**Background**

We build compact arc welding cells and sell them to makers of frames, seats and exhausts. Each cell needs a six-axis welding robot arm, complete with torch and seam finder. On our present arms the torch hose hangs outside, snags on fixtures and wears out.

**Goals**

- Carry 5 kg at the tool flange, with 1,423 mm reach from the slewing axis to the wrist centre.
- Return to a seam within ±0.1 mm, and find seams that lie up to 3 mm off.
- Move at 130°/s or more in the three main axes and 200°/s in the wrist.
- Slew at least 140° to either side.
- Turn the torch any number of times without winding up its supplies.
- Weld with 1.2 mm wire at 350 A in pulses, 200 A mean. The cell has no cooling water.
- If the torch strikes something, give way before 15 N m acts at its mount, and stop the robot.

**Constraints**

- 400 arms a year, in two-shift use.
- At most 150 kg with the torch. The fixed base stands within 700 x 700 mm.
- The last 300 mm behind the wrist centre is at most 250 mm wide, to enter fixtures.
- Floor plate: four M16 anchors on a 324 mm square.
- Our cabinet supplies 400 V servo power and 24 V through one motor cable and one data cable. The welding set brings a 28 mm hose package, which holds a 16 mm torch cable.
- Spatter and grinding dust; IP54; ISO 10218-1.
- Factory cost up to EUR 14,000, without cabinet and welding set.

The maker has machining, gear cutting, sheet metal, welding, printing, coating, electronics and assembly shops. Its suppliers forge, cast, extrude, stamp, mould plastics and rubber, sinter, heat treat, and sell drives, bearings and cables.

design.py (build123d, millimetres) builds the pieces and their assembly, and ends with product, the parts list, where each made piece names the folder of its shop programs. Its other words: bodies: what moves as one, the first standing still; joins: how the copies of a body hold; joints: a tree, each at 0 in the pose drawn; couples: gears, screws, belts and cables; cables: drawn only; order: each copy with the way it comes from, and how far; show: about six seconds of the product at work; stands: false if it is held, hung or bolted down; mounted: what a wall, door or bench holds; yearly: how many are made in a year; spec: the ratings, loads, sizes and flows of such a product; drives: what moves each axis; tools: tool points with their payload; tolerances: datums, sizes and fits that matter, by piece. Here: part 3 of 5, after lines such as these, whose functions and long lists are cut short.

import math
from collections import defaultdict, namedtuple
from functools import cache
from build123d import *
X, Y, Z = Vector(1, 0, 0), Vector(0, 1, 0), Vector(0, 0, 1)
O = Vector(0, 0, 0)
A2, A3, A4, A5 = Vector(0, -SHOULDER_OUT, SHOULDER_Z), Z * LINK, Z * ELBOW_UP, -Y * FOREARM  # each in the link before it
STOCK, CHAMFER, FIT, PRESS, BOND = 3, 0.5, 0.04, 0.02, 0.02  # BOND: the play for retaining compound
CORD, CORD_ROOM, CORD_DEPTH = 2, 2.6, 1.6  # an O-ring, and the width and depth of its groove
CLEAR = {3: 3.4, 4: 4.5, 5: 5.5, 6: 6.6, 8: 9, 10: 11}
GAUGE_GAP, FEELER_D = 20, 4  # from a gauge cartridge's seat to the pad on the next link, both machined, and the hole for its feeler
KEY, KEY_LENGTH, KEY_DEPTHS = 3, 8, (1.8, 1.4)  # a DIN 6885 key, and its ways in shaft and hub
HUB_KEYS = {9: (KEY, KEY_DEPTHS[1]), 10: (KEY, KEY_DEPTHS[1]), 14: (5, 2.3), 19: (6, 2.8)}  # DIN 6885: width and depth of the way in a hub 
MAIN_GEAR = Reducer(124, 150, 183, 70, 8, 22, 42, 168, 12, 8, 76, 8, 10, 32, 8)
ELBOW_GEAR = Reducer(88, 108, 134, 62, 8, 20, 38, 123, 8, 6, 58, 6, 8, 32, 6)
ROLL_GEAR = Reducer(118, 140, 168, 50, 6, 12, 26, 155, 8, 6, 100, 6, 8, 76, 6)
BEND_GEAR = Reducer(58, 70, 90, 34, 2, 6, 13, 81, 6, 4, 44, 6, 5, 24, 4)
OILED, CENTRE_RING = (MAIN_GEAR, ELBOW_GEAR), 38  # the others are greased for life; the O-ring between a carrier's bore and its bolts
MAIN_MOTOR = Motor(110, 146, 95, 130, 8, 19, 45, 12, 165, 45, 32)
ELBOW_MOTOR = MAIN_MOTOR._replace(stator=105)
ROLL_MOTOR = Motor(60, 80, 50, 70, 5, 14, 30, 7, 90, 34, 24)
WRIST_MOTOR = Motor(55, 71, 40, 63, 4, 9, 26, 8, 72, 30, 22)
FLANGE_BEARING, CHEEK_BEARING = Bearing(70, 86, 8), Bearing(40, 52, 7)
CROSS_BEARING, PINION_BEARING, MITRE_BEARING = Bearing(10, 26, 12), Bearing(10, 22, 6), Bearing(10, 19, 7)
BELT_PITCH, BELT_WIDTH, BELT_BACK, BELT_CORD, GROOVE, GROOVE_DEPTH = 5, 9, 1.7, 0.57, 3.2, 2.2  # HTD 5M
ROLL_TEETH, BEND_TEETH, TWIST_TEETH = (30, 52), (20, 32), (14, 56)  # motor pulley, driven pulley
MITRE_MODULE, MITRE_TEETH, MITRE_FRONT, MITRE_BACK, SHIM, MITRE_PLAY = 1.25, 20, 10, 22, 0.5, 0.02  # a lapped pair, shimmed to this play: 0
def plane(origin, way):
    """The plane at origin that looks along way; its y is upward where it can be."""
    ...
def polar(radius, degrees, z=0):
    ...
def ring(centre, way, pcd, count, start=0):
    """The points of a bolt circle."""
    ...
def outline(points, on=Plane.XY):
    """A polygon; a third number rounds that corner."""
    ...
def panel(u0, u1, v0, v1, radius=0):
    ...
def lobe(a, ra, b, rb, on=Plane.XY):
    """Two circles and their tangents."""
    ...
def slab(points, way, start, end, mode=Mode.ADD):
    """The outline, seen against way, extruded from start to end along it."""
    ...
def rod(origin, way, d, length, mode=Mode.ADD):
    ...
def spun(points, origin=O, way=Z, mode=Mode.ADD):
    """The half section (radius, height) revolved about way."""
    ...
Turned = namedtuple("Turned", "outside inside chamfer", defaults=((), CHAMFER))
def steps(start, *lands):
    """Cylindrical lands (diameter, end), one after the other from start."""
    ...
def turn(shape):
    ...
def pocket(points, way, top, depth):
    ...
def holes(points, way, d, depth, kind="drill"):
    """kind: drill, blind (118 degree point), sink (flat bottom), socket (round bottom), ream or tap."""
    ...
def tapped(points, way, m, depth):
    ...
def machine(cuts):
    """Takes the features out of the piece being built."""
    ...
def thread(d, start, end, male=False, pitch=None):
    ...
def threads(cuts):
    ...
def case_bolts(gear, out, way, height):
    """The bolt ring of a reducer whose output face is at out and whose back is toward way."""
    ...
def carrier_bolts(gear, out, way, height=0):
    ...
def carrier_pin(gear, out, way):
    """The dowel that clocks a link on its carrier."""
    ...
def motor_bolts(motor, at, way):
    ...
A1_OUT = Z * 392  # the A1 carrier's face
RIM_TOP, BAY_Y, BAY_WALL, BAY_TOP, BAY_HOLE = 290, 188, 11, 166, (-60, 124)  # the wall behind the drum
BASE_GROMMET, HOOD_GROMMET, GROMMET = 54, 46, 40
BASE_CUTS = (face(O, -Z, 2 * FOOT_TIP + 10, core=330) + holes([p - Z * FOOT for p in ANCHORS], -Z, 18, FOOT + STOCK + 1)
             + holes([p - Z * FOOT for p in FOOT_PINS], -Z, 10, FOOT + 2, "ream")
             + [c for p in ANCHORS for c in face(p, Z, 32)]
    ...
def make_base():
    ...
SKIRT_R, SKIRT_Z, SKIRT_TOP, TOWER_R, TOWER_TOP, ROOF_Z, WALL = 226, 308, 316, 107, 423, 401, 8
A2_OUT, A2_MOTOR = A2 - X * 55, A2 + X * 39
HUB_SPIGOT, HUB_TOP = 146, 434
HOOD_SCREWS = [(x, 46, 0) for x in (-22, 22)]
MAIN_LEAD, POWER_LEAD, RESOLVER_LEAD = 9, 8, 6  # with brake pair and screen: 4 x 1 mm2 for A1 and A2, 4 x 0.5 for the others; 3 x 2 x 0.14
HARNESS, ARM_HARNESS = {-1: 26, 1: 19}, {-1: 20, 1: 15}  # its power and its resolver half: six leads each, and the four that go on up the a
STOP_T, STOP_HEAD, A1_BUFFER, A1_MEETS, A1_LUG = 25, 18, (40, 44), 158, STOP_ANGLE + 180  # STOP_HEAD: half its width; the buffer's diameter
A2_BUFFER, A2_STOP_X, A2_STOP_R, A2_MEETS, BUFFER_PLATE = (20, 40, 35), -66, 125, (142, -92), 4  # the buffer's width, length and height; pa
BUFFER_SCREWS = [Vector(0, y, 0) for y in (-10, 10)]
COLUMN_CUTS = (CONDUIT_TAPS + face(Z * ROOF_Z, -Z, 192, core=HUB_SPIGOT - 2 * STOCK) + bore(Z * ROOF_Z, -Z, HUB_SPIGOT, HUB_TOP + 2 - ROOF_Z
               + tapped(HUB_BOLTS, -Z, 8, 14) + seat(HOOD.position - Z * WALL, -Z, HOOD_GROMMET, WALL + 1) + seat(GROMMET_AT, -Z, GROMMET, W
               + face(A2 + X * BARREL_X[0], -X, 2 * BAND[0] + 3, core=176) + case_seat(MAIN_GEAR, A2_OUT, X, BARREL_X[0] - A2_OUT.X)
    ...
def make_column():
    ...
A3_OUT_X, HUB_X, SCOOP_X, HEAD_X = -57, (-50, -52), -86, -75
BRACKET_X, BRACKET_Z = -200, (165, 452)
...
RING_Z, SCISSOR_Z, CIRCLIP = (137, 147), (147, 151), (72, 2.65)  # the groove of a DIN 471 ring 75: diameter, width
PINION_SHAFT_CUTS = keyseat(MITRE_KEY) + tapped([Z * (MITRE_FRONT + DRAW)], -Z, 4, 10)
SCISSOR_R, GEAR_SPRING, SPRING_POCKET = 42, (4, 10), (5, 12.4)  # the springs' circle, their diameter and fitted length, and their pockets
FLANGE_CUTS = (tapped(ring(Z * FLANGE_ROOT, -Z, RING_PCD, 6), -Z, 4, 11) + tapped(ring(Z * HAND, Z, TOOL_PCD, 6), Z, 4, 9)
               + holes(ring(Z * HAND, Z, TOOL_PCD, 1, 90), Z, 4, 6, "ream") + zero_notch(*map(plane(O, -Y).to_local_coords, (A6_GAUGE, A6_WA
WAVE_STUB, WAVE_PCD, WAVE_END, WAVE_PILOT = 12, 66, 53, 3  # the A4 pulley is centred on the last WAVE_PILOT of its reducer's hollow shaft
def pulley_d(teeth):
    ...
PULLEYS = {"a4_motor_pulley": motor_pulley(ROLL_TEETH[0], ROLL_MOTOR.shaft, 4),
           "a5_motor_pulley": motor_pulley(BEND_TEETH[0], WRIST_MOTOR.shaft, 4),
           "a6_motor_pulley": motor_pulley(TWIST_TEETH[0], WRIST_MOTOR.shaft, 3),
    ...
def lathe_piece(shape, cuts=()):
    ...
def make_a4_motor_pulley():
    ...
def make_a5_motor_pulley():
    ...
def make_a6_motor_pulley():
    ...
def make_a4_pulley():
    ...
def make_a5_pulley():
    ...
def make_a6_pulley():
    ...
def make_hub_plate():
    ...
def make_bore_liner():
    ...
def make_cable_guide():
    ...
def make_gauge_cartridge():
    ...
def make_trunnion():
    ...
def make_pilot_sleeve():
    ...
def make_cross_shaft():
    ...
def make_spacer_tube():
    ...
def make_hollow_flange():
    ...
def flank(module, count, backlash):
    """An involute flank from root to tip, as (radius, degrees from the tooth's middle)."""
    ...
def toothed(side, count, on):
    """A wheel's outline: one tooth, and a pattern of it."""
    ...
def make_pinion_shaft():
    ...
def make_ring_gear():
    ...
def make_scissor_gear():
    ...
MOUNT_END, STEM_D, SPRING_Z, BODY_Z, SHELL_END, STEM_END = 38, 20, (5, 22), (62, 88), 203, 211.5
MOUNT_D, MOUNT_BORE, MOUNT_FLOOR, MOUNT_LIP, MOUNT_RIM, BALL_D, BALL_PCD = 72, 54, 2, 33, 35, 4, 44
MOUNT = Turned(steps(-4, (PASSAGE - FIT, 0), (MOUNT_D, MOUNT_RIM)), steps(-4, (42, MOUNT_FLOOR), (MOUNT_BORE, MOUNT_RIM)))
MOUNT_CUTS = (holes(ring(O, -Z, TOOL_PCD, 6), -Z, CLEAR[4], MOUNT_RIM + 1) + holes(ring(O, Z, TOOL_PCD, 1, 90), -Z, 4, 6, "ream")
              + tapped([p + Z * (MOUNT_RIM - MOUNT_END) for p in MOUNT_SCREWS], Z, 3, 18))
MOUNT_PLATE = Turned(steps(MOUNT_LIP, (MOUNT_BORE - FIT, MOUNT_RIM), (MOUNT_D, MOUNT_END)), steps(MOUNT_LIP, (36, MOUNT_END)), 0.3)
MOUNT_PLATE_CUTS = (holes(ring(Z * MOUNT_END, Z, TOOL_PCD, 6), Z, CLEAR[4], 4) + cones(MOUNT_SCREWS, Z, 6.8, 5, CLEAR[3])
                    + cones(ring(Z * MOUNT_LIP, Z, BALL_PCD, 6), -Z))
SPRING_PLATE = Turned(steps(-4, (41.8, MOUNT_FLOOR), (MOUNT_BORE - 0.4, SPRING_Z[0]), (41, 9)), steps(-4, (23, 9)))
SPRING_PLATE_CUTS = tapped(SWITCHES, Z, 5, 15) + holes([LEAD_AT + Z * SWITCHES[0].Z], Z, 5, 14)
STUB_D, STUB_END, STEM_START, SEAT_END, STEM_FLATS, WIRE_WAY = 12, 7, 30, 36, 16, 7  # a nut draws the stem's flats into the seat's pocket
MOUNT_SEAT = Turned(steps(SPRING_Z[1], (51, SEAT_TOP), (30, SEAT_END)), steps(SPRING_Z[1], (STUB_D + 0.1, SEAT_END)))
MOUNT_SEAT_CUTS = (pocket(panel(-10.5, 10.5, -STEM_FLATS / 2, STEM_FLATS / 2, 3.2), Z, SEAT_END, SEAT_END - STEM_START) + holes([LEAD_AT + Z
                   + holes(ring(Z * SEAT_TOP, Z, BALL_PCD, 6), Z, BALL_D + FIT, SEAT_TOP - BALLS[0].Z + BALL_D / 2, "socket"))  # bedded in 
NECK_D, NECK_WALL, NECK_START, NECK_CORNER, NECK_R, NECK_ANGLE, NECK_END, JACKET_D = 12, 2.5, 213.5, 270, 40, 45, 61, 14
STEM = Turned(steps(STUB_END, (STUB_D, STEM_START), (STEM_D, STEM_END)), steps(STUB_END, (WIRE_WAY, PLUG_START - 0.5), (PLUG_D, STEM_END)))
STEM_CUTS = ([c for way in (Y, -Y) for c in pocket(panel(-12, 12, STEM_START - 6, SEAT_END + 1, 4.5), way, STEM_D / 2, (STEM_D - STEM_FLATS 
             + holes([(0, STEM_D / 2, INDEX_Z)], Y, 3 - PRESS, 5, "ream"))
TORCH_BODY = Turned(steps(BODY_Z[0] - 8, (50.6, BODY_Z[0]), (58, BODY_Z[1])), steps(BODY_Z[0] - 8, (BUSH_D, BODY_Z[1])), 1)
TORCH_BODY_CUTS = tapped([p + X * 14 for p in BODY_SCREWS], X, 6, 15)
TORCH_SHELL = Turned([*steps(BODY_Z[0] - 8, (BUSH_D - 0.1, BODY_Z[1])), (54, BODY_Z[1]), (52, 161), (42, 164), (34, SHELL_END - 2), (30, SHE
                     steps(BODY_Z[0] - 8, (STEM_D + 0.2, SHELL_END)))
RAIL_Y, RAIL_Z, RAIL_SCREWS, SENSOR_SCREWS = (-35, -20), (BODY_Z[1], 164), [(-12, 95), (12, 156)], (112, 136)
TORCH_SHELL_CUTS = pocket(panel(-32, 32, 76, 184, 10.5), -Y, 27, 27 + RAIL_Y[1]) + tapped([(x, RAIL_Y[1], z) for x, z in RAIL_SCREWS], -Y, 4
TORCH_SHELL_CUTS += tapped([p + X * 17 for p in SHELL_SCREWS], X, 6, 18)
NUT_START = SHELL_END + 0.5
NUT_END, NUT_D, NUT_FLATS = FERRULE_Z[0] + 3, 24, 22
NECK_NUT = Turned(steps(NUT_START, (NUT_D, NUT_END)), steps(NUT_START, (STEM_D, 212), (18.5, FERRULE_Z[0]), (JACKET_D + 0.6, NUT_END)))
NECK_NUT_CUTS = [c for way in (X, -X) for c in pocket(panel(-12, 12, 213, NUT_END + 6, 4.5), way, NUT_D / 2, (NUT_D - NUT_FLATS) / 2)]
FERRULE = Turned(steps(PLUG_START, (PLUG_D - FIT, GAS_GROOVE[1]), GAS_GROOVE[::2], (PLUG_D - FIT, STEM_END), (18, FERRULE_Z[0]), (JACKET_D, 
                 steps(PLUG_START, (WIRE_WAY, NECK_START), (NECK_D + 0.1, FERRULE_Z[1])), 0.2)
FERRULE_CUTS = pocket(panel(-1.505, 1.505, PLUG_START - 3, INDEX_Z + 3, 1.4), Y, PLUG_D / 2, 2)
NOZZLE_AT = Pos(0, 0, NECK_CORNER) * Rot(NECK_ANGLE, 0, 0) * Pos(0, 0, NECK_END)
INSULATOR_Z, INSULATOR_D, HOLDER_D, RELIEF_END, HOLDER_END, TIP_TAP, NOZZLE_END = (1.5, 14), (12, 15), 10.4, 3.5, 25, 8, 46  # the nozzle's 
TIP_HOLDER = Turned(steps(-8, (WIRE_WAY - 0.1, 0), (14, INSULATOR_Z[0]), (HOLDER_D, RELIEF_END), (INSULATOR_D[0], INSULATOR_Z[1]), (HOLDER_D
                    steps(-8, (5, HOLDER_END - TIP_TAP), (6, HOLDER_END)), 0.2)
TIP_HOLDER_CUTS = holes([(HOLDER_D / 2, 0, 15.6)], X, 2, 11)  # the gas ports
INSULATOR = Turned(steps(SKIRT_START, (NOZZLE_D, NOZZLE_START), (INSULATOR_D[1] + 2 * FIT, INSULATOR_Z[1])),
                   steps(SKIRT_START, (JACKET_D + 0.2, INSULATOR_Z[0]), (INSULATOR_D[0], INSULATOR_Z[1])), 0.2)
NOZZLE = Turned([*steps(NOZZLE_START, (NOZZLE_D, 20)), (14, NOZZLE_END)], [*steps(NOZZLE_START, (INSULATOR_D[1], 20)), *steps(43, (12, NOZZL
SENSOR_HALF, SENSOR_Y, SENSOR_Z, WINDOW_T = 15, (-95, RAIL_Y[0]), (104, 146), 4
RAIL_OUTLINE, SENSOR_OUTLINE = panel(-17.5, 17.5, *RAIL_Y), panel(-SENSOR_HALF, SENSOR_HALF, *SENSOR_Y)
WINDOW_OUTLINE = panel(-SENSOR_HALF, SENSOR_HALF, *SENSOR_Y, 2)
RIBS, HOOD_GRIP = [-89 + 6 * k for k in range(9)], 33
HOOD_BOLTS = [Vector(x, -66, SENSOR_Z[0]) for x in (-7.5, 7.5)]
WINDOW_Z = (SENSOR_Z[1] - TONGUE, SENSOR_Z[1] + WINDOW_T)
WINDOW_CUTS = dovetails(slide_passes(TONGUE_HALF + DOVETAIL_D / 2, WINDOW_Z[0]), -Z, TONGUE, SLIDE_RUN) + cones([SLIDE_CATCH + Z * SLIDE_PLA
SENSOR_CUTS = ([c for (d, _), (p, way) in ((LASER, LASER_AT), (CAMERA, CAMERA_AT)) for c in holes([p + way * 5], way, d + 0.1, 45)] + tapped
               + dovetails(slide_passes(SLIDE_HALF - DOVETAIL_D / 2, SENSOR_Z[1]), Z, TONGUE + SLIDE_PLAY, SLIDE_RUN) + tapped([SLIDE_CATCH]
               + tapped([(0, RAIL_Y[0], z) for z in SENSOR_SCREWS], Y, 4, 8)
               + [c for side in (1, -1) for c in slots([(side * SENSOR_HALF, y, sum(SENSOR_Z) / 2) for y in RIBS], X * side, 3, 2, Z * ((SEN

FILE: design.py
RAIL_CUTS = ([c for p, way in [(Vector(x, RAIL_Y[0], z), -Y) for x, z in RAIL_SCREWS] + [(Vector(0, RAIL_Y[1], z), Y) for z in SENSOR_SCREWS]
              for c in holes([p], way, 8, 5, "sink") + holes([p - way * 5], way, CLEAR[4], 11)]
             + [c for side in (1, -1) for y in [side * (RAIL_Y[1] - 5)] for c in pocket(panel(y - 1.6, y + 1.6, RAIL_Z[0] - 4, RAIL_Z[1] + 4, 1.5), X * side, 17.5, 1)])


def make_mount_housing():
    return lathe_piece(MOUNT, MOUNT_CUTS)


def make_mount_plate():
    return lathe_piece(MOUNT_PLATE, MOUNT_PLATE_CUTS)


def make_spring_plate():
    return lathe_piece(SPRING_PLATE, SPRING_PLATE_CUTS)


def make_mount_seat():
    return lathe_piece(MOUNT_SEAT, MOUNT_SEAT_CUTS)


def make_torch_stem():
    return lathe_piece(STEM, STEM_CUTS)


def make_torch_body():
    return lathe_piece(TORCH_BODY, TORCH_BODY_CUTS)


def make_torch_shell():
    return lathe_piece(TORCH_SHELL, TORCH_SHELL_CUTS)


def make_neck_nut():
    return lathe_piece(NECK_NUT, NECK_NUT_CUTS)


def make_neck_ferrule():
    return lathe_piece(FERRULE, FERRULE_CUTS)


def make_tip_holder():
    return lathe_piece(TIP_HOLDER, TIP_HOLDER_CUTS)


def make_nozzle_insulator():
    return lathe_piece(INSULATOR)


def make_gas_nozzle():
    return lathe_piece(NOZZLE)


def swan_neck(start, outside, inside):
    with BuildPart() as neck:
        with BuildLine():
            FilletPolyline(Z * start, Z * NECK_CORNER, NOZZLE_AT.position, radius=NECK_R)
        with BuildSketch(Plane.XY.offset(start)):
            Circle(outside / 2)
            Circle(inside / 2, mode=Mode.SUBTRACT)
        sweep()
    return neck.part


def make_torch_neck():
    return swan_neck(NECK_START, NECK_D, NECK_D - 2 * NECK_WALL)


def make_sensor_rail():
    with BuildPart() as rail:
        slab(RAIL_OUTLINE, Z, *RAIL_Z)
        machine(RAIL_CUTS)
    return rail.part


def make_sensor_housing():
    with BuildPart() as housing:
        slab(SENSOR_OUTLINE, Z, *SENSOR_Z)
        machine(SENSOR_CUTS)
    return housing.part


SENSOR_LEAD, SENSOR_SPLICE, BOOT_HOLE = Vector(0, -52, 58), Vector(0, -52, 68), 46
HOOD_CORNER, HOOD_R, HOOD_RIBS, HOOD_WALL = Vector(-96, 60), 22, range(180, 271, 15), 3.5  # (y, z) of its rounded back, and the angles of the ribs across that


def hood_form(inset=0):
    """The sensor hood's outside, or with inset its hollow."""
    back, front, half = HOOD_CORNER + (inset, inset), RAIL_Y[0] - 1 - inset, SENSOR_HALF + 2 - inset
    with BuildPart() as form:
        slab([(back.X, SENSOR_Z[0]), (back.X, back.Y, HOOD_R - inset), (front, back.Y, 6 - inset), (front, SENSOR_Z[0])], X, -half, half)
        fillet([e for e in form.faces().filter_by(Axis.X).edges() if e.center().Z < SENSOR_Z[0] - 1], 5 - inset)
    return form.part


def make_sensor_hood():
    with BuildPart() as hood:
        add(hood_form())
        with BuildSketch(plane(O, X)):
            with Locations(*[HOOD_CORNER + Vector(HOOD_R, HOOD_R) + polar(HOOD_R + 0.5, a) for a in HOOD_RIBS]):
                Circle(2.2)
        extrude(amount=SENSOR_HALF - 1, both=True)
        add(hood_form(HOOD_WALL), mode=Mode.SUBTRACT)
        rod(SENSOR_LEAD, Z, 10, SENSOR_SPLICE.Z - SENSOR_LEAD.Z)
        rod(SENSOR_LEAD, Z, 4.5, SENSOR_SPLICE.Z - SENSOR_LEAD.Z, Mode.SUBTRACT)  # the lead is sealed in with silicone
        for p in HOOD_BOLTS:
            spun([(0, 0), (4.5, 0), (4.5, HOOD_GRIP - 6), (6.5, HOOD_GRIP - 3), (6.5, p.Z - HOOD_CORNER.Y - 2), (0, p.Z - HOOD_CORNER.Y - 2)], p, -Z)
            rod(p, -Z, CLEAR[4], HOOD_GRIP, Mode.SUBTRACT)
            rod(p - Z * HOOD_GRIP, -Z, 8, HOOD_R, Mode.SUBTRACT)
    return hood.part


# ---------------------------------------------------------------- the sleeve that guards the wire conduit beside the link arm
SLEEVE_D, SLEEVE_X, SLEEVE_WALL, SLEEVE_HOLE = 40, -282, 3, 11  # its neck, in the clip
SLEEVE = [(SLEEVE_X, BRACKET_Z[1] + 14, 0, SLEEVE_D), (SLEEVE_X, BRACKET_Z[1] - 9, 0, SLEEVE_D), (-276, 412, -13, 45), (-267, 375, -13, 51), (-259, 328, -3, 55), (-262, 275, 11, 56),
          (-280, 225, 28, 51), (-308, 183, 34, 39), (-326, 152, 25, 29), (-335, 125, 15, 23)]  # (x, z, lean, diameter) on the link arm
SLEEVE_PLANES = [Plane((x, 0, z), x_dir=X.rotate(Axis.Y, lean), z_dir=Z.rotate(Axis.Y, lean)) for x, z, lean, _ in SLEEVE]
SLEEVE_CUTS = [c for on, side in ((SLEEVE_PLANES[0], 1), (SLEEVE_PLANES[-1], -1)) for c in holes([on.origin], on.z_dir * side, SLEEVE_HOLE, SLEEVE_WALL + 2)]


def sleeve_form(inset=0):
    """The sleeve's outside, or with inset its hollow."""
    (top, *middle, tip), sizes = SLEEVE_PLANES, [row[-1] - 2 * inset for row in SLEEVE]
    with BuildPart() as form:
        for on, d in zip([*middle, tip.offset(inset)], sizes[1:]):
            with BuildSketch(on):
                Circle(d / 2)
        loft()
        extrude(form.faces().sort_by(Axis.Z)[-1], (top.origin - middle[0].origin).length - inset, dir=Z)
        fillet(form.faces().filter_by(GeomType.PLANE).edges(), 6 - inset)
    return form.part


def make_hose_sleeve():
    with BuildPart() as sleeve:
        add(sleeve_form())
        add(sleeve_form(SLEEVE_WALL), mode=Mode.SUBTRACT)
        machine(SLEEVE_CUTS)
    return sleeve.part


def tube(bore_d, outside, start, end):
    with BuildPart() as part:
        spun(panel(bore_d / 2, outside / 2, start, end))
    return part.part


def stack(start, *lands):
    """Solid cylindrical lands (diameter, end)."""
    return lathe_piece(Turned(steps(start, *lands)))


def races(gear):
    """Where a reducer's main bearings lie: an angular contact pair, or one crossed roller ring."""
    return [(18, 28), (gear.length - 16, gear.length - 6)] if gear in OILED else [(gear.ear0 + 1, gear.ear1 + 1)]


def lip(gear):
    return gear.front, gear.front + min(7, gear.ear0 - gear.front - 1)


def reducer_case(gear):
    with BuildPart() as case:
        turn(Turned(steps(gear.front, (gear.body - FIT, gear.ear0), (gear.flange, gear.ear1), (gear.body - FIT, gear.length - 4)),
                    steps(gear.front, (gear.body - 6, lip(gear)[1]), (gear.carrier + 1, gear.length - 4))))
        for z in races(gear):
            spun(panel(1, gear.body / 2 - 3, *z), mode=Mode.SUBTRACT)
        if gear is BEND_GEAR:  # the brim of its flexspline
            spun([(31, -4), (34, -4), (34, -1.1), (11, -1.1), (11, -1.9), (31, -1.9)], Z * gear.length)
        machine(holes(case_bolts(gear, O, Z, gear.ear1), Z, CLEAR[gear.case_m], gear.ear1 - gear.ear0, "sink"))
    return case.part


def carrier_taps(gear):
    return tapped(carrier_bolts(gear, O, Z), -Z, gear.out_m, 2 * gear.out_m)


def race_bore(gear):
    return gear.carrier - (gear.body - gear.carrier) / 3


def reducer_carrier(gear):
    with BuildPart() as carrier:
        turn(Turned(steps(0, (gear.carrier - FIT, gear.length - 2)), steps(0, (gear.bore, gear.length - 2))))
        for z0, z1 in races(gear):
            spun(panel((race_bore(gear) - FIT) / 2, gear.body, z0 - PRESS, z1 + PRESS), mode=Mode.SUBTRACT)
        if gear in OILED:
            spun(panel(gear.carrier / 2 - 5.3, gear.carrier / 2 - 2.7, 0, 1.6), mode=Mode.SUBTRACT)
        else:
            spun(panel(1, gear.bore / 2 + 10.05, wave_cam(gear)[0] - FIT, wave_cam(gear)[1] + FIT), mode=Mode.SUBTRACT)
        machine(carrier_taps(gear) + holes(carrier_pin(gear, O, Z), -Z, gear.pin, gear.pin, "sink"))
    return carrier.part


def diamond_pin(d, length):
    """Its head bears sideways on two lands of an eighth of its size: it clocks a link, and leaves 0.07 either way for the pilot to centre it."""
    with BuildPart() as pin:
        slab([(0.57 * d, 0), (0, 0.45 * d), (-0.57 * d, 0), (0, -0.45 * d)], Z, 0, length / 2)
        rod(O, -Z, 2 * d, length / 2)
        add(stack(-length / 2, (d + PRESS, 0), (d - FIT / 2, length / 2)), mode=Mode.INTERSECT)
    return pin.part


def o_ring(bore_d, cord=CORD):
    with BuildPart() as part:
        Torus((bore_d + cord) / 2, cord / 2)
    return part.part


SPUR_PLANE = (12, 24)  # where a cycloidal reducer's spur stage lies, from its output face
# Each pinion reaches that plane from its own motor's face: A1's from the output side, the others from the back. Name, length, and the length of its screw.
INPUT_GEARS = {"A1": ("Main reducer short input", HUB_TOP - A1_OUT.Z + SPUR_PLANE[1], 25), "A2": ("Main reducer input", A2_MOTOR.X - A2_OUT.X - SPUR_PLANE[0], 40),
               "A3": ("Elbow reducer input", A3_MOTOR.X - A3_OUT_X - SPUR_PLANE[0], 25)}


def input_gear(axis):
    """The reducer's pinion, keyed on the motor's shaft; z from the motor's face."""
    _, end, screw_length = INPUT_GEARS[axis]
    head = MAIN_MOTOR.reach + screw_length - 10
    with BuildPart() as gear:
        turn(Turned(steps(8, (30, 50), (18, end - 12), (24, end)), steps(8, (MAIN_MOTOR.shaft, MAIN_MOTOR.reach), (CLEAR[6], head), (11, end))))
        keyway(8, MAIN_MOTOR.reach, MAIN_MOTOR.shaft)
    return gear.part


ROLL_WAVE_TAPS = tapped(ring(Z * WAVE_END, Z, WAVE_PCD, 4), Z, 3, 9)
BEND_WAVE_TAPS = tapped([Z * 15], -Z, 4, 12)


def wave_cam(gear):
    """Where a wave generator's cam and flexible bearing lie."""
    return gear.length * 0.6, gear.length * 0.8


def wave_lands(gear, end):
    return steps(5, (gear.bore - 0.1, wave_cam(gear)[0]), (gear.bore + 20, wave_cam(gear)[1]), (gear.bore - 0.1, end))


def roll_wave_generator():
    pilot = WAVE_END - WAVE_PILOT
    return lathe_piece(Turned(wave_lands(ROLL_GEAR, pilot) + steps(pilot, (ROLL_GEAR.bore - FIT, WAVE_END)), steps(3, (58, WAVE_END))), ROLL_WAVE_TAPS)


def bend_wave_generator():
    with BuildPart() as cam:
        turn(Turned(wave_lands(BEND_GEAR, BEND_GEAR.length - 2)))
        with BuildSketch():
            Circle(WAVE_STUB / 2)
            split(bisect_by=Plane.YZ.offset(WAVE_STUB / 2 - 1), keep=Keep.BOTTOM)
        extrude(amount=15, mode=Mode.SUBTRACT)
        machine(BEND_WAVE_TAPS)
    return cam.part


def motor_frame(motor, start, end):
    """A length of the motor's housing, fluted for its four screws."""
    with BuildPart() as frame:
        with BuildSketch(Plane.XY.offset(start)):
            Rectangle(motor.side, motor.side)
            Circle(motor.pcd / 2 - 1, mode=Mode.INTERSECT)
            with PolarLocations(motor.pcd / 2, 4, 45):
                Circle(motor.m + 1, mode=Mode.SUBTRACT)
        extrude(amount=end - start)
    return frame.part


def motor_taps(motor):
    return tapped(motor_bolts(motor, O, Z), Z, motor.m, motor.plate)


def motor_stator(motor):
    with BuildPart() as stator:
        with BuildSketch():
            Rectangle(motor.side, motor.side)
            Circle(motor.corner / 2, mode=Mode.INTERSECT)
            with PolarLocations(motor.pcd / 2, 4, 45):
                Circle((motor.m if motor is WRIST_MOTOR else CLEAR[motor.m]) / 2, mode=Mode.SUBTRACT)
        extrude(amount=-motor.plate)
        add(motor_frame(motor, -motor.stator, -motor.plate))
        rod(O, Z, motor.spigot - FIT, 5 if motor.side == MAIN_MOTOR.side else 3)
        rod(Z * 5, -Z, motor.shaft + 3.1, motor.stator + 5, Mode.SUBTRACT)
        rod(-Z * 17.9, -Z, motor.side / 2 + 1, motor.stator - 29.8, Mode.SUBTRACT)
    return stator.part


ROTOR_TAPS = tapped([Z * MAIN_MOTOR.reach], Z, 6, 14)


def motor_rotor(motor):
    """Shaft with its key, magnets, brake disc and resolver rotor."""
    width, depth = HUB_KEYS[motor.shaft]
    journal, disc, back = motor.shaft + 3, -motor.stator - 12, -motor.stator - motor.brake
    with BuildPart() as rotor:
        turn(Turned(steps(back - 9, (journal + 8, back - 2), (journal, disc - 4), (0.6 * motor.side, disc), (journal, 12 - motor.stator),
                          (motor.side / 2, -18), (journal, 2), (motor.shaft, motor.reach))))
        slab(panel(0, motor.shaft / 2 + depth - 0.3, -width / 2, width / 2), Z, 10, motor.reach - 2)
        if motor.shaft == MAIN_MOTOR.shaft:
            machine(ROTOR_TAPS)
    return rotor.part


SOCKET_D, PLUG_OUTLET = 12, Vector(0, 15, 6)  # the small motors take angled plugs, whose leads leave side by side along the motor


def angled_plug():
    with BuildPart() as plug:
        turn(Turned(steps(-4.5, (15, 2), (13, 12.5))))
        rod(PLUG_OUTLET, -Y, 11, PLUG_OUTLET.Y)
        rod(O, -Z, SOCKET_D, 5, Mode.SUBTRACT)
    return plug.part


def motor_sockets(motor):
    """The mouths of the power and the resolver socket, and the way that they look."""
    if motor.side == MAIN_MOTOR.side:
        return [Vector(14, motor.side / 2 + 15, -motor.stator - z) for z in (24, motor.brake + 16)], X
    return [Vector(7 * side, motor.side / 2 + 5, -motor.stator - motor.brake - 8 * side) for side in (-1, 1)], Y


def socket_thread(motor, k):
    mouths, way = motor_sockets(motor)
    return [thread(23, mouths[k], mouths[k] - X * 12, pitch=1)] if way == X else [thread(SOCKET_D, mouths[k], mouths[k] - Y * 5, True, 1)]


def socket_body(motor, k):
    mouths, way = motor_sockets(motor)
    with BuildPart() as socket:
        if way == X:
            slab(panel(-14, 14, motor.side / 2 - 2, motor.side / 2 + 30, 4), Z, mouths[k].Z - 14, mouths[k].Z + 14)
            rod(mouths[k], -X, 23, 12, Mode.SUBTRACT)
        else:
            rod(mouths[k], -Y, SOCKET_D, 7)
    return socket.part


def motor_brake(motor):
    with BuildPart() as brake:
        add(motor_frame(motor, -motor.stator - motor.brake, -motor.stator))
        add(socket_body(motor, 0))
        rod(-Z * motor.stator, -Z, motor.shaft + 4, motor.brake, Mode.SUBTRACT)
        rod(-Z * (motor.stator + 11.8), -Z, 0.6 * motor.side + 2, 4.4, Mode.SUBTRACT)
    return brake.part


def resolver_taps(motor):
    return tapped([-Z * (motor.stator + motor.brake + motor.cap)], -Z, 4, 9) if motor is WRIST_MOTOR else []


def motor_resolver(motor):
    back = -motor.stator - motor.brake
    with BuildPart() as resolver:
        add(motor_frame(motor, back - motor.cap, back))
        add(socket_body(motor, 1))
        rod(Z * back, -Z, motor.shaft + 12, 10, Mode.SUBTRACT)
        machine(resolver_taps(motor))
    return resolver.part


def bearing_ring(size, inner):
    """A bearing's inner ring with its rolling elements, or its outer ring."""
    r0, r1, w = size.bore / 2, size.outside / 2, size.width
    a, b, c = (r0 + (r1 - r0) * f for f in (0.3, 0.65, 0.8))
    with BuildPart() as race:
        if inner:
            spun([(r0, 0), (a, 0), (a, 0.3 * w), (c, 0.3 * w), (c, 0.7 * w), (a, 0.7 * w), (a, w), (r0, w)])
        else:
            spun([(b, 0), (r1, 0), (r1, w), (b, w), (b, 0.7 * w + PRESS), (c + PRESS, 0.7 * w + PRESS), (c + PRESS, 0.3 * w - PRESS), (b, 0.3 * w - PRESS)])
    return race.part


def mitre_gear():
    """The apex of its pitch cone lies at the origin."""
    pitch, virtual = MITRE_MODULE * MITRE_TEETH / 2, MITRE_TEETH * math.sqrt(2)
    cone = [(math.tan(math.pi / 4 + math.atan(2 * r / virtual / MITRE_MODULE - 1)), t * math.sqrt(2)) for r, t in flank(MITRE_MODULE, virtual, MITRE_PLAY / 2)]
    with BuildPart() as gear:
        loft([toothed([(slope * z, t) for slope, t in cone], MITRE_TEETH, Plane.XY.offset(z)) for z in (8, pitch + 2)], ruled=True)
        spun([(0, MITRE_FRONT), (8, MITRE_FRONT), (9.7, 8.3), (pitch + 1, pitch - 1), (pitch - 1.5, pitch + 1.5), (0, pitch + 1.5)], mode=Mode.INTERSECT)
        rod(Z * (pitch + 1), Z, 18, MITRE_BACK - pitch - 1)
        rod(O, Z, SHAFT_D, MITRE_BACK, Mode.SUBTRACT)
        keyway(0, MITRE_BACK)
    return gear.part


def parallel_key():
    with BuildPart() as key:
        with BuildSketch():
            SlotOverall(KEY_LENGTH, KEY, rotation=90)
        extrude(amount=KEY)
    return key.part


def circlip():
    with BuildPart() as clip:
        with BuildSketch():
            with Locations((-1.5, 0)):
                Circle(CIRCLIP[0] / 2 + 5.5)
            with Locations((CIRCLIP[0] / 2 + 4, 7), (CIRCLIP[0] / 2 + 4, -7)):
                Circle(4)
                Circle(1.5, mode=Mode.SUBTRACT)
            Circle(CIRCLIP[0] / 2, mode=Mode.SUBTRACT)
            Rectangle(CIRCLIP[0], 7, align=(Align.MIN, Align.CENTER), mode=Mode.SUBTRACT)
        extrude(amount=2.5)
    return clip.part


def ball():
    with BuildPart() as part:
        Sphere(BALL_D / 2)
    return part.part


FEELER_SLEEVE = Turned(steps(-8, (FEELER_D - BOND, 7)), steps(-8, (2.5, 3.95), (3.3, 6), (2.5, 7)), 0.1)
FEELER_PIN = Turned([(0.5, 1 - GAUGE_GAP), *steps(2 - GAUGE_GAP, (2.48, 4), (3.2, 6), (2.48, 7))], chamfer=0.1)


def stop_pin():
    with BuildPart() as pin:
        turn(Turned(steps(-STOP_PIN[1] - STOP_THREAD[1], (STOP_THREAD[0], -STOP_PIN[1]), (STOP_PIN[0] - FIT, A3_SLEEVE[1]), (30, A3_SLEEVE[1] + 14))))
        slab(hexagon(10), Z, A3_SLEEVE[1] + 6, A3_SLEEVE[1] + 14, Mode.SUBTRACT)
    return pin.part


def buffer_sleeve():
    with BuildPart() as sleeve:
        spun([(STOP_PIN[0] / 2, 0), (A3_SLEEVE[0] / 2, 0), (A3_SLEEVE[0] / 2, A3_SLEEVE[1], 5), (STOP_PIN[0] / 2, A3_SLEEVE[1])])
    return sleeve.part


def block_buffer(start, end, hole):
    """The steel plate or the pad of an A2 buffer."""
    with BuildPart() as part:
        extrude(pierced(panel(-A2_BUFFER[0] / 2, A2_BUFFER[0] / 2, -A2_BUFFER[1] / 2, A2_BUFFER[1] / 2, 3), [(p.X, p.Y, hole) for p in BUFFER_SCREWS]).moved(Pos(Z * start)), end - start, dir=Z)
    return part.part


INLET_FLANGE, INLET_HEIGHT, INLET_HOOD = 4, 29, 76


def motor_inlet():
    with BuildPart() as inlet:
        slab(panel(-21.5, 21.5, -56.5, 56.5, 4), Z, 0, INLET_FLANGE)
        slab(panel(-21.5, 21.5, -46.5, 46.5, 5), Z, 0, INLET_HEIGHT)
        slab(panel(-17, 17, -42, 42, 5), Z, -WALL - 2, 0)
        for p in INLET_SCREWS:
            rod(plane(MOTOR_INLET, X).to_local_coords(p), Z, CLEAR[4], INLET_FLANGE, Mode.SUBTRACT)
    return inlet.part


def motor_inlet_hood():
    with BuildPart() as hood:
        extrude(outline(panel(-21.5, 21.5, -46.5, 46.5, 8), Plane.XY.offset(INLET_HEIGHT)), INLET_HOOD - 16, taper=1.5)
        rod(Z * INLET_HEIGHT, Z, 36, INLET_HOOD)
    return hood.part


def belt(teeth, motor_at):
    small, large = (pulley_d(n) / 2 for n in teeth)
    with BuildPart() as band:
        extrude(lobe((0, 0), large + BELT_BACK, motor_at, small + BELT_BACK), BELT_WIDTH, dir=Z)
        extrude(lobe((0, 0), large, motor_at, small), BELT_WIDTH, dir=Z, mode=Mode.SUBTRACT)
    return band.part


def hexagon(across):
    return [tuple(polar(across / math.sqrt(3), 60 * k))[:2] for k in range(6)]


CAP_HEADS = {3: (5.5, 2.5), 4: (7, 3), 5: (8.5, 4), 6: (10, 5), 8: (13, 6), 10: (16, 8)}  # diameter, key
BUTTON_HEADS = {3: (5.7, 1.65, 2), 4: (7.6, 2.2, 2.5), 5: (9.5, 2.75, 3), 6: (10.5, 3.3, 4), 8: (14, 4.4, 5), 10: (17.5, 5.5, 6)}  # diameter, height, key


def screw(standard, m, length):
    with BuildPart() as part:
        rod(O, -Z, m, length)
        if standard == "ISO4762":
            rod(O, Z, CAP_HEADS[m][0], m)
            slab(hexagon(CAP_HEADS[m][1]), Z, m / 2, m, Mode.SUBTRACT)
        elif standard == "ISO7380":
            d, height, key = BUTTON_HEADS[m]
            spun([(0, 0), (d / 2, 0), (d / 2, 0.2 * height), (0.42 * d, 0.7 * height), (0.65 * key, height), (0, height)])
            slab(hexagon(key), Z, 0.3 * height, height, Mode.SUBTRACT)
        elif standard == "ISO10642":
            spun([(0, 0), (1.12 * m, 0), (0, -1.12 * m)])
            slab(hexagon(BUTTON_HEADS[m][2]), Z, -0.4 * m, 0, Mode.SUBTRACT)
        else:
            slab(hexagon(m / 2), Z, -m / 2, 0, Mode.SUBTRACT)
    return part.part


def nut(across, height, m):
    with BuildPart() as part:
        slab(hexagon(across), Z, 0, height)
        rod(O, Z, m, height, Mode.SUBTRACT)
    return part.part


def oil_plug(*lands):
    with BuildPart() as plug:
        turn(Turned(steps(-10, *lands)))
        slab(hexagon(6), Z, lands[-1][1] - 6, lands[-1][1], Mode.SUBTRACT)
    return plug.part


def grommet(hole, flange, cables, wall=WALL):
    """cables: (x, y, diameter) of each that it grips."""
    with BuildPart() as part:
        turn(Turned(steps(-wall, (hole + 0.8, 0), flange)))
        for x, y, d in cables:
            rod((x, y, -wall), Z, d, 2 * wall, Mode.SUBTRACT)
    return part.part


HARNESS_HOLES, ARM_HOLES, CLAMP_HEIGHT, CLAMP_DROP, CLAMP_SPREAD = {-1: -10.5, 1: 14}, {-1: -8, 1: 10.5}, 43, 26, 18
LEADS = (POWER_LEAD, RESOLVER_LEAD)
LEAD_HOLES = [(7, 7, MAIN_LEAD), (-6, 7, RESOLVER_LEAD), (-6, -6, MAIN_LEAD), (6, -6, RESOLVER_LEAD)]  # power and resolver of A1, and of A2
INLET_HOLES = [(0, 5, POWER_LEAD), (6.5, 0, RESOLVER_LEAD), (0, -5, POWER_LEAD), (-6.5, 0, RESOLVER_LEAD)]  # of A5, and of A6
ROOT_HOLES = [(-3.5, 0, POWER_LEAD), (4.5, 0, RESOLVER_LEAD)]


def harness_clamp():
    with BuildPart() as clamp:
        slab(panel(-35, 31, -8, 8, 3), Z, -CLAMP_HEIGHT, 0)
        rod(O, -Z, CLEAR[6], CLAMP_HEIGHT, Mode.SUBTRACT)
        for side, d in HARNESS.items():
            rod((side * CLAMP_SPREAD, -8, -CLAMP_DROP), Y, d, 16, Mode.SUBTRACT)
    return clamp.part


def earth_terminal():
    with BuildPart() as terminal:
        extrude(lobe((0, 0), 6, (18, 0), 2.5), 1, dir=Z)
        rod((10, 0, 3), X, 5.6, 9)
        rod(O, Z, 6.4, 1, Mode.SUBTRACT)
    return terminal.part


CONDUIT, RIB_PITCH, HOLDER_RISE, HOOD_MOUTH = 42, 6, 30, Vector(0, -44, 28)


def conduit_holder(length):
    with BuildPart() as holder:
        rod((0, -length / 2, HOLDER_RISE), Y, CONDUIT + 9, length)
        for y in (-length / 2, length / 2 - 4):
            rod((0, y, HOLDER_RISE), Y, CONDUIT + 12, 4)
        slab(panel(-10, 10, 4 - length / 2, length / 2 - 4), Z, 0, 12)
        rod((0, -length / 2, HOLDER_RISE), Y, CONDUIT + 0.4, length, Mode.SUBTRACT)
        rod(O, Z, CLEAR[6], 5, Mode.SUBTRACT)
        rod(Z * 4, Z, 11.5, 60, Mode.SUBTRACT)
    return holder.part


def conduit_elbow():
    with BuildPart() as elbow:
        slab([(-38, 0), (38, 0), (38, 58, 12), (-38, 58, 12)], -Y, -36, 34)
        slab([(-50, 0), (36, 0), (36, 58, 40), (-50, 58)], X, -40, 40, Mode.INTERSECT)
        slab(panel(-30, 30, 30, 54, 6), Z, 0, 5)
        rod(HOOD_MOUTH, Y, CONDUIT + 11, 12)
        slab([(-30, 0), (30, 0), (30, 52, 36), (-30, 52)], X, -28, 28, Mode.SUBTRACT)
        rod(HOOD_MOUTH, Y, CONDUIT + 0.4, 16, Mode.SUBTRACT)
        for p in HOOD_SCREWS:
            rod(p, Z, CLEAR[5], 5, Mode.SUBTRACT)
    return elbow.part


HOSE, GLAND_Z = 28, (-40, -8, LINER.outside[0][1])


def hose_gland():
    """It takes the hose package's weight at the back of A4"""
    return lathe_piece(Turned(steps(GLAND_Z[0], (42, GLAND_Z[1]), (80, GLAND_Z[2])), steps(GLAND_Z[0], (HOSE, GLAND_Z[2]))), [c._replace(at=c.at - Z * 4) for c in LINER_CUTS])


CLIP_TAPS = tapped([X * (SLEEVE_D / 2 + 20)], X, 10, 14)


def hose_clip():
    with BuildPart() as clip:
        rod(-Z * 7, Z, SLEEVE_D + 6, 14)
        rod(X * (SLEEVE_D / 2 + 1), X, 15, 19)
        rod(-Z * 7, Z, SLEEVE_D, 14, Mode.SUBTRACT)
        machine(CLIP_TAPS)
    return clip.part


FEEDER, FEEDER_HALF, FEEDER_DEPTH = Pos(58, CHIN_Y, -12) * Rot(0, -5, 0), 31, 54  # the wire drive on its bracket
FEEDER_PORTS = [Vector(FEEDER_HALF + 7.5, 18, z) for z in (-16, 6)]  # inlet and outlet, in one line through the feed rolls
FEEDER_SCREW, COLLAR_Z = Vector(10, 0, -32), (40, 54)

FEED_PLATE_SCREWS, FEED_PLATE_T = [Vector(FEEDER_HALF, y, -5) for y in (27, 36)], 2 * (FEEDER_PORTS[0].X - FEEDER_HALF)
FEEDER_TAPS = tapped([*map(Plane(FEEDER).to_local_coords, FEEDER_BOLTS), FEEDER_SCREW], -Y, 5, 12) + tapped(FEED_PLATE_SCREWS, X, 4, 11)
OUTLET_TAPS = tapped(FEEDER_PORTS[1:], Z, 10, 9)


def wire_drive():
    """The motor of the wire drive, and its gearbox above."""
    with BuildPart() as drive:
        slab(panel(-FEEDER_HALF, FEEDER_HALF, 0, FEEDER_DEPTH, 16), Z, -78, 0)
        slab(panel(-FEEDER_HALF, 7, 0, FEEDER_DEPTH, 6), Z, 0, 28)
        fillet(drive.faces().sort_by(Axis.Z)[0].edges() + drive.faces().sort_by(Axis.Z)[-1].edges(), 3)
        machine(FEEDER_TAPS)
    return drive.part


def feed_plate():
    """The feed rolls' case on the drive's side, with their pressure lever down its front."""
    inlet, outlet = FEEDER_PORTS
    with BuildPart() as plate:
        slab([(2, -48, 3), (11, -48, 3), (11, inlet.Z, 1), (48, inlet.Z, 6), (48, outlet.Z, 6), (2, outlet.Z, 6)], X, FEEDER_HALF, FEEDER_HALF + FEED_PLATE_T)
        fillet(plate.faces().filter_by(Axis.X).edges(), 1.5)
        machine(OUTLET_TAPS + holes([inlet], -Z, 4, outlet.Z - inlet.Z) + holes(FEED_PLATE_SCREWS, -X, CLEAR[4], FEED_PLATE_T + 1))
    return plate.part


def wire_coupling():
    with BuildPart() as coupling:
        turn(Turned(steps(-8, (10, 10), (16, 26), (17, 33), (13, COLLAR_Z[1])), chamfer=1))
        slab(hexagon(12), Z, 0, 5)
        rod(-Z * 8, Z, 4, COLLAR_Z[1] + 8, Mode.SUBTRACT)
    return coupling.part


def release_collar():
    with BuildPart() as collar:
        spun([(6.5, COLLAR_Z[0]), (16, COLLAR_Z[0], 8), (16, COLLAR_Z[1], 2), (6.5, COLLAR_Z[1])])
    return collar.part


def ball_plunger():
    with BuildPart() as plunger:
        rod(O, -Z, 4, 9)
        with Locations(-Z * 0.45):
            Sphere(1.25)
    return plunger.part


def block(points, start, end):
    with BuildPart() as part:
        slab(points, Z, start, end)
    return part.part


def make_sensor_window():
    with BuildPart() as window:
        slab(WINDOW_OUTLINE, Z, *WINDOW_Z)
        machine(WINDOW_CUTS)
    return window.part


NUT_CAP = Turned(steps(SHELL_END, (NUT_D + 3, NUT_END + 3)), steps(SHELL_END, (NUT_D - 0.6, NUT_END), (JACKET_D - 0.4, NUT_END + 3)))
# The torch cable ends in a rotary connector, which passes current, gas and wire; slip rings in its collar pass the leads of the switches and the sensor
CONNECTOR_Z, SLIP_RING_Z = (-52, -26, SPRING_Z[1] - 6.5), -20  # its cable end, the joint in which it turns, and its mouth; the collar's face
SWIVEL_D, SWIVEL_LEAD_R = 30, 11
CONNECTOR = Turned(steps(CONNECTOR_Z[1], (36, SLIP_RING_Z), (17, CONNECTOR_Z[2])), steps(CONNECTOR_Z[1], (WIRE_WAY, STUB_END), (STUB_D, CONNECTOR_Z[2])), 0.2)


def mount_boot():
    folds = [(24, MOUNT_END), (27, 41), (23, 45), (27, 50), (27, BODY_Z[0])]
    with BuildPart() as boot:
        spun(folds + [(r - 3, z) for r, z in folds[::-1]])
        rod(Z * BOOT_HOLE, -Y, 7, 30, Mode.SUBTRACT)
    return boot.part


def make_resolver_board():
    with BuildPart() as board:
        with BuildSketch():
            Rectangle(*BOARD_SIZE)
            with Locations(*BOARD_HOLES):
                Circle(1.6, mode=Mode.SUBTRACT)
        extrude(amount=BOARD_T)
    return board.part


# ---------------------------------------------------------------- the list of pieces
ORANGE, BLACK, COVER_BLACK = "#fa7c12 paint", "#1c1d1c paint", "#232426 plastic"
CAST, ALLOY, SHAFT_STEEL = "aluminium A356", "aluminium 6061-T6", "alloy steel 42CrMo4"
PIECES, SHAPES = {}, {}


def made(name, make, material, finish, cuts=(), also=(), **more):
    PIECES[name] = {"folder": name.lower().replace(" ", "_"), "material": material, "finish": finish, "threads": threads(cuts) + list(also), **more}
    SHAPES[name] = make


def bought(name, what, shape, material, finish, grams, cuts=(), also=(), **more):
    PIECES[name] = {"bought": what, "material": material, "finish": finish, "grams": grams, "threads": threads(cuts) + list(also), **more}
    SHAPES[name] = shape


def standard(name, what, shape, **more):
    PIECES[name], SHAPES[name] = {"bought": what, **more}, shape
    return name


# The castings come from the foundry in temper T6: 8 h at 540 C, quenched in hot water, 5 h at 155 C.
made("Base", make_base, CAST, ORANGE, BASE_CUTS)
made("Column", make_column, CAST, ORANGE, COLUMN_CUTS)
made("Link arm", make_link_arm, CAST, ORANGE, LINK_CUTS)
made("Elbow housing", make_elbow_housing, CAST, ORANGE, ELBOW_CUTS)
made("Forearm", make_forearm, CAST, ORANGE, FOREARM_CUTS)
made("Wrist body", make_wrist_body, CAST, ORANGE, WRIST_CUTS)
made("Wrist nose", make_wrist_nose, CAST, ORANGE, NOSE_CUTS)
made("Belt cover", make_belt_cover, "ABS V0", COVER_BLACK)
made("Motor cap", make_motor_cap, "ABS V0", COVER_BLACK)
made("Shroud left", make_shroud_left, "ABS V0", COVER_BLACK)
made("Shroud right", make_shroud_right, "ABS V0", COVER_BLACK)
made("Motor collar", make_motor_collar, "ABS V0", COVER_BLACK)
made("Drum left", make_drum_left, "steel DC01", BLACK)
made("Drum right", make_drum_right, "steel DC01", BLACK)
made("Seam strip", make_seam_strip, "steel DC01", BLACK, STRIP_CUTS)
made("Connector box", make_connector_box, CAST, BLACK, BOX_CUTS)
made("Box lid", make_box_lid, "steel DC01", BLACK)
made("Box gasket", make_box_gasket, "rubber EPDM", "black rubber")
made("Belt hatch", make_belt_hatch, "steel DC01", BLACK)
made("Hatch gasket", make_hatch_gasket, "rubber EPDM", "black rubber")
made("Stop plate", make_stop_plate, "mild steel S235", BLACK, STOP_CUTS)
made("Hose bracket", make_hose_bracket, "steel DC01", BLACK)
made("Feeder bracket", make_feeder_bracket, "stainless steel 304", "stainless steel")
made("Clamp ring", make_clamp_ring, "stainless steel 304", "stainless steel")
made("Hub plate", make_hub_plate, ALLOY, ORANGE, HUB_PLATE_CUTS)
made("Cable guide", make_cable_guide, "acetal (POM)", "white plastic", also=[thread(5, O, Z * GUIDE.inside[1][1])])
made("Bore liner", make_bore_liner, ALLOY, "aluminium")
# A dial gauge on the cartridge presses its sprung feeler on the next link; the feeler stands deepest, in the notch, at the axis' zero.
made("Gauge cartridge", make_gauge_cartridge, "stainless steel 303", "stainless steel", also=[thread(8, -Z * 2.5, -Z * 8, male=True)])
made("Trunnion", make_trunnion, SHAFT_STEEL, "blackened steel")
made("Pilot sleeve", make_pilot_sleeve, "stainless steel 303", "stainless steel")
made("Cross shaft", make_cross_shaft, SHAFT_STEEL, "steel", CROSS_SHAFT_CUTS)
made("Pinion shaft", make_pinion_shaft, SHAFT_STEEL, "steel", PINION_SHAFT_CUTS)
made("Spacer tube", make_spacer_tube, "stainless steel 304", "stainless steel")
made("Ring gear", make_ring_gear, SHAFT_STEEL, "steel")
made("Scissor gear", make_scissor_gear, SHAFT_STEEL, "steel")
made("Hollow flange", make_hollow_flange, SHAFT_STEEL, "nickel", FLANGE_CUTS)
for label, maker in (("A4 motor pulley", make_a4_motor_pulley), ("A5 motor pulley", make_a5_motor_pulley), ("A6 motor pulley", make_a6_motor_pulley),
                     ("A4 pulley", make_a4_pulley), ("A5 pulley", make_a5_pulley), ("A6 pulley", make_a6_pulley)):
    made(label, maker, "aluminium 7075-T6", "aluminium", PULLEYS[label.lower().replace(" ", "_")].cuts)
made("Mount housing", make_mount_housing, ALLOY, "#8c9194 paint", MOUNT_CUTS)
made("Spring plate", make_spring_plate, "acetal (POM)", "black plastic", SPRING_PLATE_CUTS)
made("Mount seat", make_mount_seat, "phenolic laminate", "brown plastic")
made("Torch stem", make_torch_stem, "brass C360", "brass", also=[thread(STEM_D, Z * STEM_END, Z * (SHELL_END - 1), True, 1.5), thread(STUB_D, Z * STUB_END, Z * (SPRING_Z[1] + 2), True, 1)])
made("Torch body", make_torch_body, ALLOY, "aluminium", TORCH_BODY_CUTS)
made("Torch shell", make_torch_shell, "phenolic laminate", "#4b4f50 plastic", TORCH_SHELL_CUTS)
made("Neck nut", make_neck_nut, "brass CW617N", "brass", also=[thread(STEM_D, Z * NUT_START, Z * NECK_NUT.inside[1][1], pitch=1.5)])
made("Torch neck", make_torch_neck, "copper", "copper")
made("Neck ferrule", make_neck_ferrule, "brass CW617N", "brass")
made("Tip holder", make_tip_holder, "copper", "copper", also=[thread(INSULATOR_D[0], Z * INSULATOR_Z[1], Z * RELIEF_END, True, 1), thread(6, Z * HOLDER_END, Z * (HOLDER_END - TIP_TAP))])
made("Nozzle insulator", make_nozzle_insulator, "phenolic laminate", "brown plastic", also=[thread(INSULATOR_D[0], *[Z * z for z in INSULATOR_Z], pitch=1)])
made("Gas nozzle", make_gas_nozzle, "copper", "nickel")
made("Sensor rail", make_sensor_rail, ALLOY, "aluminium")
made("Sensor housing", make_sensor_housing, ALLOY, "aluminium", SENSOR_CUTS)
made("Sensor window", make_sensor_window, "PC", "#e2efe0 plastic")
made("Resolver board", make_resolver_board, "FR4", "green plastic")
made("Mount plate", make_mount_plate, "bearing steel 100Cr6", "blackened steel")
made("Cap gasket", make_cap_gasket, "foam", "black rubber")  # closed-cell EPDM, self-adhesive
made("Sensor hood", make_sensor_hood, "PA12", "#3a3d40 plastic")
made("Hose sleeve", make_hose_sleeve, "PVC", "#e01b22 plastic")

for label, what, size, weights, input_shape, input_taps in (
        ("Main reducer", "two-stage cycloidal reducer size 60, 121:1, 600 N m", MAIN_GEAR, (3300, 4500, 480, 250), lambda: input_gear("A2"), ()),
        ("Elbow reducer", "two-stage cycloidal reducer size 25, 81:1, 245 N m", ELBOW_GEAR, (1500, 1850, 210, 230), lambda: input_gear("A3"), ()),
        ("Roll reducer", "hollow strain wave reducer size 40, 50:1, crossed roller output", ROLL_GEAR, (1500, 1500, 600, 500), roll_wave_generator, ROLL_WAVE_TAPS),
        ("Bend reducer", "high-torque strain wave reducer size 20, 50:1, 33 N m, 73 peak, crossed roller output",
         BEND_GEAR, (330, 400, 70, 80), bend_wave_generator, BEND_WAVE_TAPS)):
    bought(f"{label} case", what, lambda g=size: reducer_case(g), "steel", "blackened steel", weights[0])
    bought(f"{label} carrier", what, lambda g=size: reducer_carrier(g), "steel", "steel", weights[1], carrier_taps(size))
    bought(f"{label} bearing", what, lambda g=size: tube(race_bore(g), g.body - 6, 0, races(g)[0][1] - races(g)[0][0]), "steel", "chrome", weights[2])
    bought(f"{label} input", what, input_shape, "steel", "steel", weights[3], input_taps)
    bought(f"{label} seal", what, lambda g=size: tube(g.carrier - (g.body - 6 - g.carrier) / 8, g.body - 6, *lip(g)), "rubber NBR", "black rubber", size.body // 6)
for size, long in ((8, 16), (6, 12), (4, 10), (3, 10)):
    bought(f"Diamond pin {size}", f"hardened diamond locating pin {size} x {long}", lambda d=size, length=long: diamond_pin(d, length), "steel", "steel", round(size ** 2 * long / 200, 1))
bought("Main reducer short input", PIECES["Main reducer input"]["bought"], lambda: input_gear("A1"), "steel", "steel", 200)
for label, what, size, weights in (("Main motor", "AC servo motor 110 frame 400 V 1.8 kW 6 N m, 24 V brake, resolver, oil-tight shaft", MAIN_MOTOR, (4950, 2150, 1100, 400)),
                                   ("Elbow motor", "AC servo motor 110 frame 400 V 0.9 kW 3 N m, 24 V brake, resolver, oil-tight shaft", ELBOW_MOTOR, (3000, 1400, 1100, 400)),
                                   ("Roll motor", "AC servo motor 60 frame 400 V 400 W 0.9 N m, 24 V brake, resolver", ROLL_MOTOR, (850, 400, 350, 100)),
                                   ("Wrist motor", "AC servo motor 55 frame 400 V 200 W 0.6 N m, 24 V brake, resolver", WRIST_MOTOR, (650, 280, 280, 90))):
    bought(f"{label} stator", what, lambda m=size: motor_stator(m), "steel", BLACK, weights[0], motor_taps(size) if size is WRIST_MOTOR else ())
    bought(f"{label} rotor", what, lambda m=size: motor_rotor(m), "steel", "steel", weights[1], ROTOR_TAPS if size.shaft == MAIN_MOTOR.shaft else ())
    bought(f"{label} brake", what, lambda m=size: motor_brake(m), "steel", BLACK, weights[2], also=socket_thread(size, 0))
    bought(f"{label} resolver", what, lambda m=size: motor_resolver(m), "aluminium", BLACK, weights[3], resolver_taps(size), socket_thread(size, 1))
for label, what, size, grams in (("Flange bearing", "crossed roller bearing 70 x 86 x 8", FLANGE_BEARING, 100), ("Cheek bearing", "ball bearing 61808-2RS 40 x 52 x 7", CHEEK_BEARING, 34),
                                 ("Cross bearing", "double-row ball bearing 3000-2RS 10 x 26 x 12", CROSS_BEARING, 26),
                                 ("Pinion bearing", "ball bearing 61900-2Z 10 x 22 x 6", PINION_BEARING, 10), ("Mitre bearing", "ball bearing 63800-2Z 10 x 19 x 7", MITRE_BEARING, 8)):
    bought(f"{label} inner", what, lambda b=size: bearing_ring(b, True), "bearing steel 100Cr6", "steel", grams / 2)
    bought(f"{label} outer", what, lambda b=size: bearing_ring(b, False), "bearing steel 100Cr6", "steel", grams / 2)
ROLL_REACH, WRIST_REACH = ROLL_MOTOR_AT - HEAD_WALL, WRIST_MOTOR_AT - A5
bought("A4 belt", "toothed belt HTD 400-5M-09", lambda: belt(ROLL_TEETH, (ROLL_REACH.X, ROLL_REACH.Z)), "rubber CR", "black rubber", 14)
bought("A5 belt", "toothed belt HTD 600-5M-09", lambda: belt(BEND_TEETH, (-WRIST_REACH.Y, WRIST_REACH.Z)), "rubber CR", "black rubber", 21)
bought("A6 belt", "toothed belt HTD 650-5M-09", lambda: belt(TWIST_TEETH, (-WRIST_REACH.Y, WRIST_REACH.Z)), "rubber CR", "black rubber", 23)
bought("Mitre gear", "case-hardened mitre gear, lapped in pairs, module 1.25, 20 teeth, bore 10 with keyway", mitre_gear, "case-hardening steel 16MnCr5", "steel", 22)
bought("Shim", "shim ring 10 x 14, chosen from 0.3 to 0.7", lambda: tube(SHAFT_D, 14, MITRE_BACK, PINION_SEATS[0]), "steel", "steel", 0.3)
bought("Parallel key", "parallel key DIN 6885 A 3 x 3 x 8", parallel_key, "steel C45", "steel", 0.5)
bought("End washer", "large washer ISO 7093 for M4", lambda: tube(4.3, COLLAR_D, 0, 1), "steel", "zinc steel", 0.8)
bought("Hub washer", "small washer ISO 7092 for M10, 300 HV", lambda: tube(10.5, 18, 0, HUB_WASHER_T), "steel", "steel", 2)
bought("Scissor spring", "compression spring, wire 0.7, outer 4, FREE 12, 10.5 N/mm", lambda: tube(GEAR_SPRING[0] - 1.4, GEAR_SPRING[0], 0, GEAR_SPRING[1]), "spring steel", "steel", 0.3)
bought("Circlip", "circlip DIN 471 75 x 2.5", circlip, "spring steel", "blackened steel", 25, flexible=True)
bought("Feeler sleeve", "sprung feeler pin 4 x 26, 4 of travel", lambda: lathe_piece(FEELER_SLEEVE), "stainless steel", "stainless steel", 1)
bought("Feeler pin", "sprung feeler pin 4 x 26, 4 of travel", lambda: lathe_piece(FEELER_PIN), "steel", "steel", 1)
bought("Wrist seal", "shaft seal 75 x 83 x 4 NBR", lambda: tube(SEAL.bore - 0.9, SEAL.outside + 0.3, 0, SEAL.width), "rubber NBR", "black rubber", 8)
bought("Liner seal", "shaft seal DIN 3760 AS 55 x 68 x 8 NBR, with dust lip", lambda: tube(LINER_SEAL.bore - 1.2, LINER_SEAL.outside + 0.3, 0, LINER_SEAL.width), "rubber NBR", "black rubber", 18)
bought("Oil plug", "screw plug DIN 908 M12 x 1.5 with sealing ring", lambda: oil_plug((12, 0), (19, 4)), "steel", "zinc steel", 14, also=[thread(12, O, -Z * 10, male=True)])
bought("Taper plug", "taper screw plug DIN 906 M12 x 1.5, which seals in its coated thread", lambda: oil_plug((12, 0)), "steel", "zinc steel", 7, also=[thread(12, O, -Z * 10, male=True)])
bought("Vent", "breather plug M6", lambda: stack(-6, (6, 0), (12, 5)), "PA6", "black plastic", 2, also=[thread(6, O, -Z * 6, male=True)])
bought("Blanking plug", "blanking plug for a 19 hole", lambda: stack(-8, (ACCESS + 0.8, 0), (ACCESS + 2.5, 1.5)), "rubber EPDM", "black rubber", 3)
bought("Tunnel cap", "blanking cap for a 40 hole", lambda: stack(-4, (TUNNEL_HOLE + 0.8, 0), (TUNNEL_HOLE + 8, 2.5)), "rubber EPDM", "black rubber", 10)
bought("Shroud seal", "self-adhesive felt ring 152 x 172 x 2", lambda: tube(2 * SHROUD_LIP - 8, 2 * SHROUD_LIP + 12, 0, 2), "felt", "black fabric", 3)
# At its drive's peak torque a round buffer bears 5 MPa and a block 12.
# The block, at 1550 N/mm, takes 141 J in 13.5 mm, which is 6 degrees of A2.
ROUND_BUFFER, BLOCK_BUFFER = "polyurethane stop buffer 40 x 44, 95 Shore A, on a steel plate, M10 stud", "polyurethane block buffer 20 x 40 x 35, 95 Shore A, on a steel plate"
bought("A1 buffer plate", ROUND_BUFFER, lambda: stack(-16, (10, 0), (A1_BUFFER[0], 2)), "steel", "zinc steel", 30, also=[thread(10, O, -Z * 16, male=True)])
bought("A1 buffer pad", ROUND_BUFFER, lambda: stack(2, A1_BUFFER), "TPU", "#2a2a28 rubber", 62)
bought("A2 buffer plate", BLOCK_BUFFER, lambda: block_buffer(0, BUFFER_PLATE, CLEAR[5]), "steel", ORANGE, 23)
bought("A2 buffer pad", BLOCK_BUFFER, lambda: block_buffer(BUFFER_PLATE, A2_BUFFER[2], 9), "TPU", "#fa7c12 plastic", 25)
bought("A3 buffer", "polyurethane buffer sleeve 48 x 20 x 40, 95 Shore A", buffer_sleeve, "TPU", "#fa7c12 plastic", 70)
bought("Stop pin", "shoulder screw ISO 7379 20 x 60, M16", stop_pin, "steel", "zinc steel", 255, also=[thread(STOP_THREAD[0], -Z * STOP_PIN[1], -Z * (STOP_PIN[1] + STOP_THREAD[1]), male=True)])
bought("Motor plug", "keyed circular plug M23", lambda: stack(-10, (23, 0), (27, 16), (24, 38), (16, 46)), "zinc", "nickel", 70,
       also=[thread(23, O, -Z * 10, True, 1)])
bought("Angled plug", "keyed angled motor plug M12, 630 V, IP67", angled_plug, "PA6-GF30", "black plastic", 9, also=[thread(SOCKET_D, -Z * 4.5, O, pitch=1)])
MOTOR_CONNECTOR = "keyed rectangular connector size 16 B, 32 poles and earth, 500 V 16 A, IP65, with its gasket"
bought("Motor inlet", MOTOR_CONNECTOR, motor_inlet, "aluminium", "dark grey paint", 260)
bought("Motor inlet hood", MOTOR_CONNECTOR, motor_inlet_hood, "aluminium", "dark grey paint", 300)
bought("Data socket", "keyed circular panel socket M16, 5 poles, IP67, with its plug", lambda: stack(-14, (DATA_D, 0), (22, 3), (18, 22)), "zinc", BLACK, 40,
       also=[thread(DATA_D, -Z * 2, -Z * 14, True, 1.5)])
bought("Socket nut", "lock nut M16 x 1.5", lambda: nut(19, 4, DATA_D), "brass", "nickel", 4, also=[thread(DATA_D, O, Z * 4, pitch=1.5)])
bought("Harness grommet", "slit strain relief grommet for a 54 hole, two cables",
       lambda: grommet(BASE_GROMMET, (BASE_GROMMET + 7, 3), [(HARNESS_HOLES[side], 0, d) for side, d in HARNESS.items()], BAY_WALL + BOX_WALL), "rubber EPDM", "black rubber", 36)
bought("Hood grommet", "slit strain relief grommet for a 46 hole, two cables",
       lambda: grommet(HOOD_GROMMET, (HOOD_GROMMET + 7, 3), [(ARM_HOLES[side], 0, d) for side, d in ARM_HARNESS.items()]), "rubber EPDM", "black rubber", 18)

bought("Column grommet", "slit strain relief grommet for a 40 hole, four cables", lambda: grommet(GROMMET, (48, 3), LEAD_HOLES), "rubber EPDM", "black rubber", 16)
bought("Shroud grommet", "slit strain relief grommet for a 24 hole, four cables", lambda: grommet(LEAD_HOLE, (LEAD_HOLE + 4, 1.5), INLET_HOLES, 5), "rubber EPDM", "black rubber", 3)
bought("Lead grommet", "slit strain relief grommet for a 19 hole, two cables", lambda: grommet(ACCESS, (ACCESS + 2.5, 1.5), ROOT_HOLES), "rubber EPDM", "black rubber", 3)
bought("Harness clamp", "twin cable clamp 26 and 19, one M6 screw", harness_clamp, "PA6", "black plastic", 36)
bought("Earth terminal", "ring terminal M6 for a 4 mm2 earth wire", earth_terminal, "copper", "tin", 3)
bought("Conduit elbow", "flanged elbow for corrugated conduit NW 36", conduit_elbow, "PA6", "black plastic", 130)
bought("Conduit holder", "one-screw holder for corrugated conduit NW 36", lambda: conduit_holder(30), "PA6", "black plastic", 28)
bought("Conduit end clamp", "end clamp for corrugated conduit NW 36", lambda: conduit_holder(44), "PA6", "black plastic", 40)
bought("Hose gland", "flanged strain relief gland for a 28 hose package", hose_gland, "PA6", "black plastic", 50)
bought("Hose clip", "pipe clip 40 with M10 boss", hose_clip, "steel", "dark grey paint", 45, CLIP_TAPS)
WIRE_DRIVE, WIRE_COUPLING = "wire drive 42 V 100 W, with its two-roll feed plate", "quick coupling M10 for a wire conduit, with its release collar"
bought("Wire drive", WIRE_DRIVE, wire_drive, "aluminium", BLACK, 1550, FEEDER_TAPS)
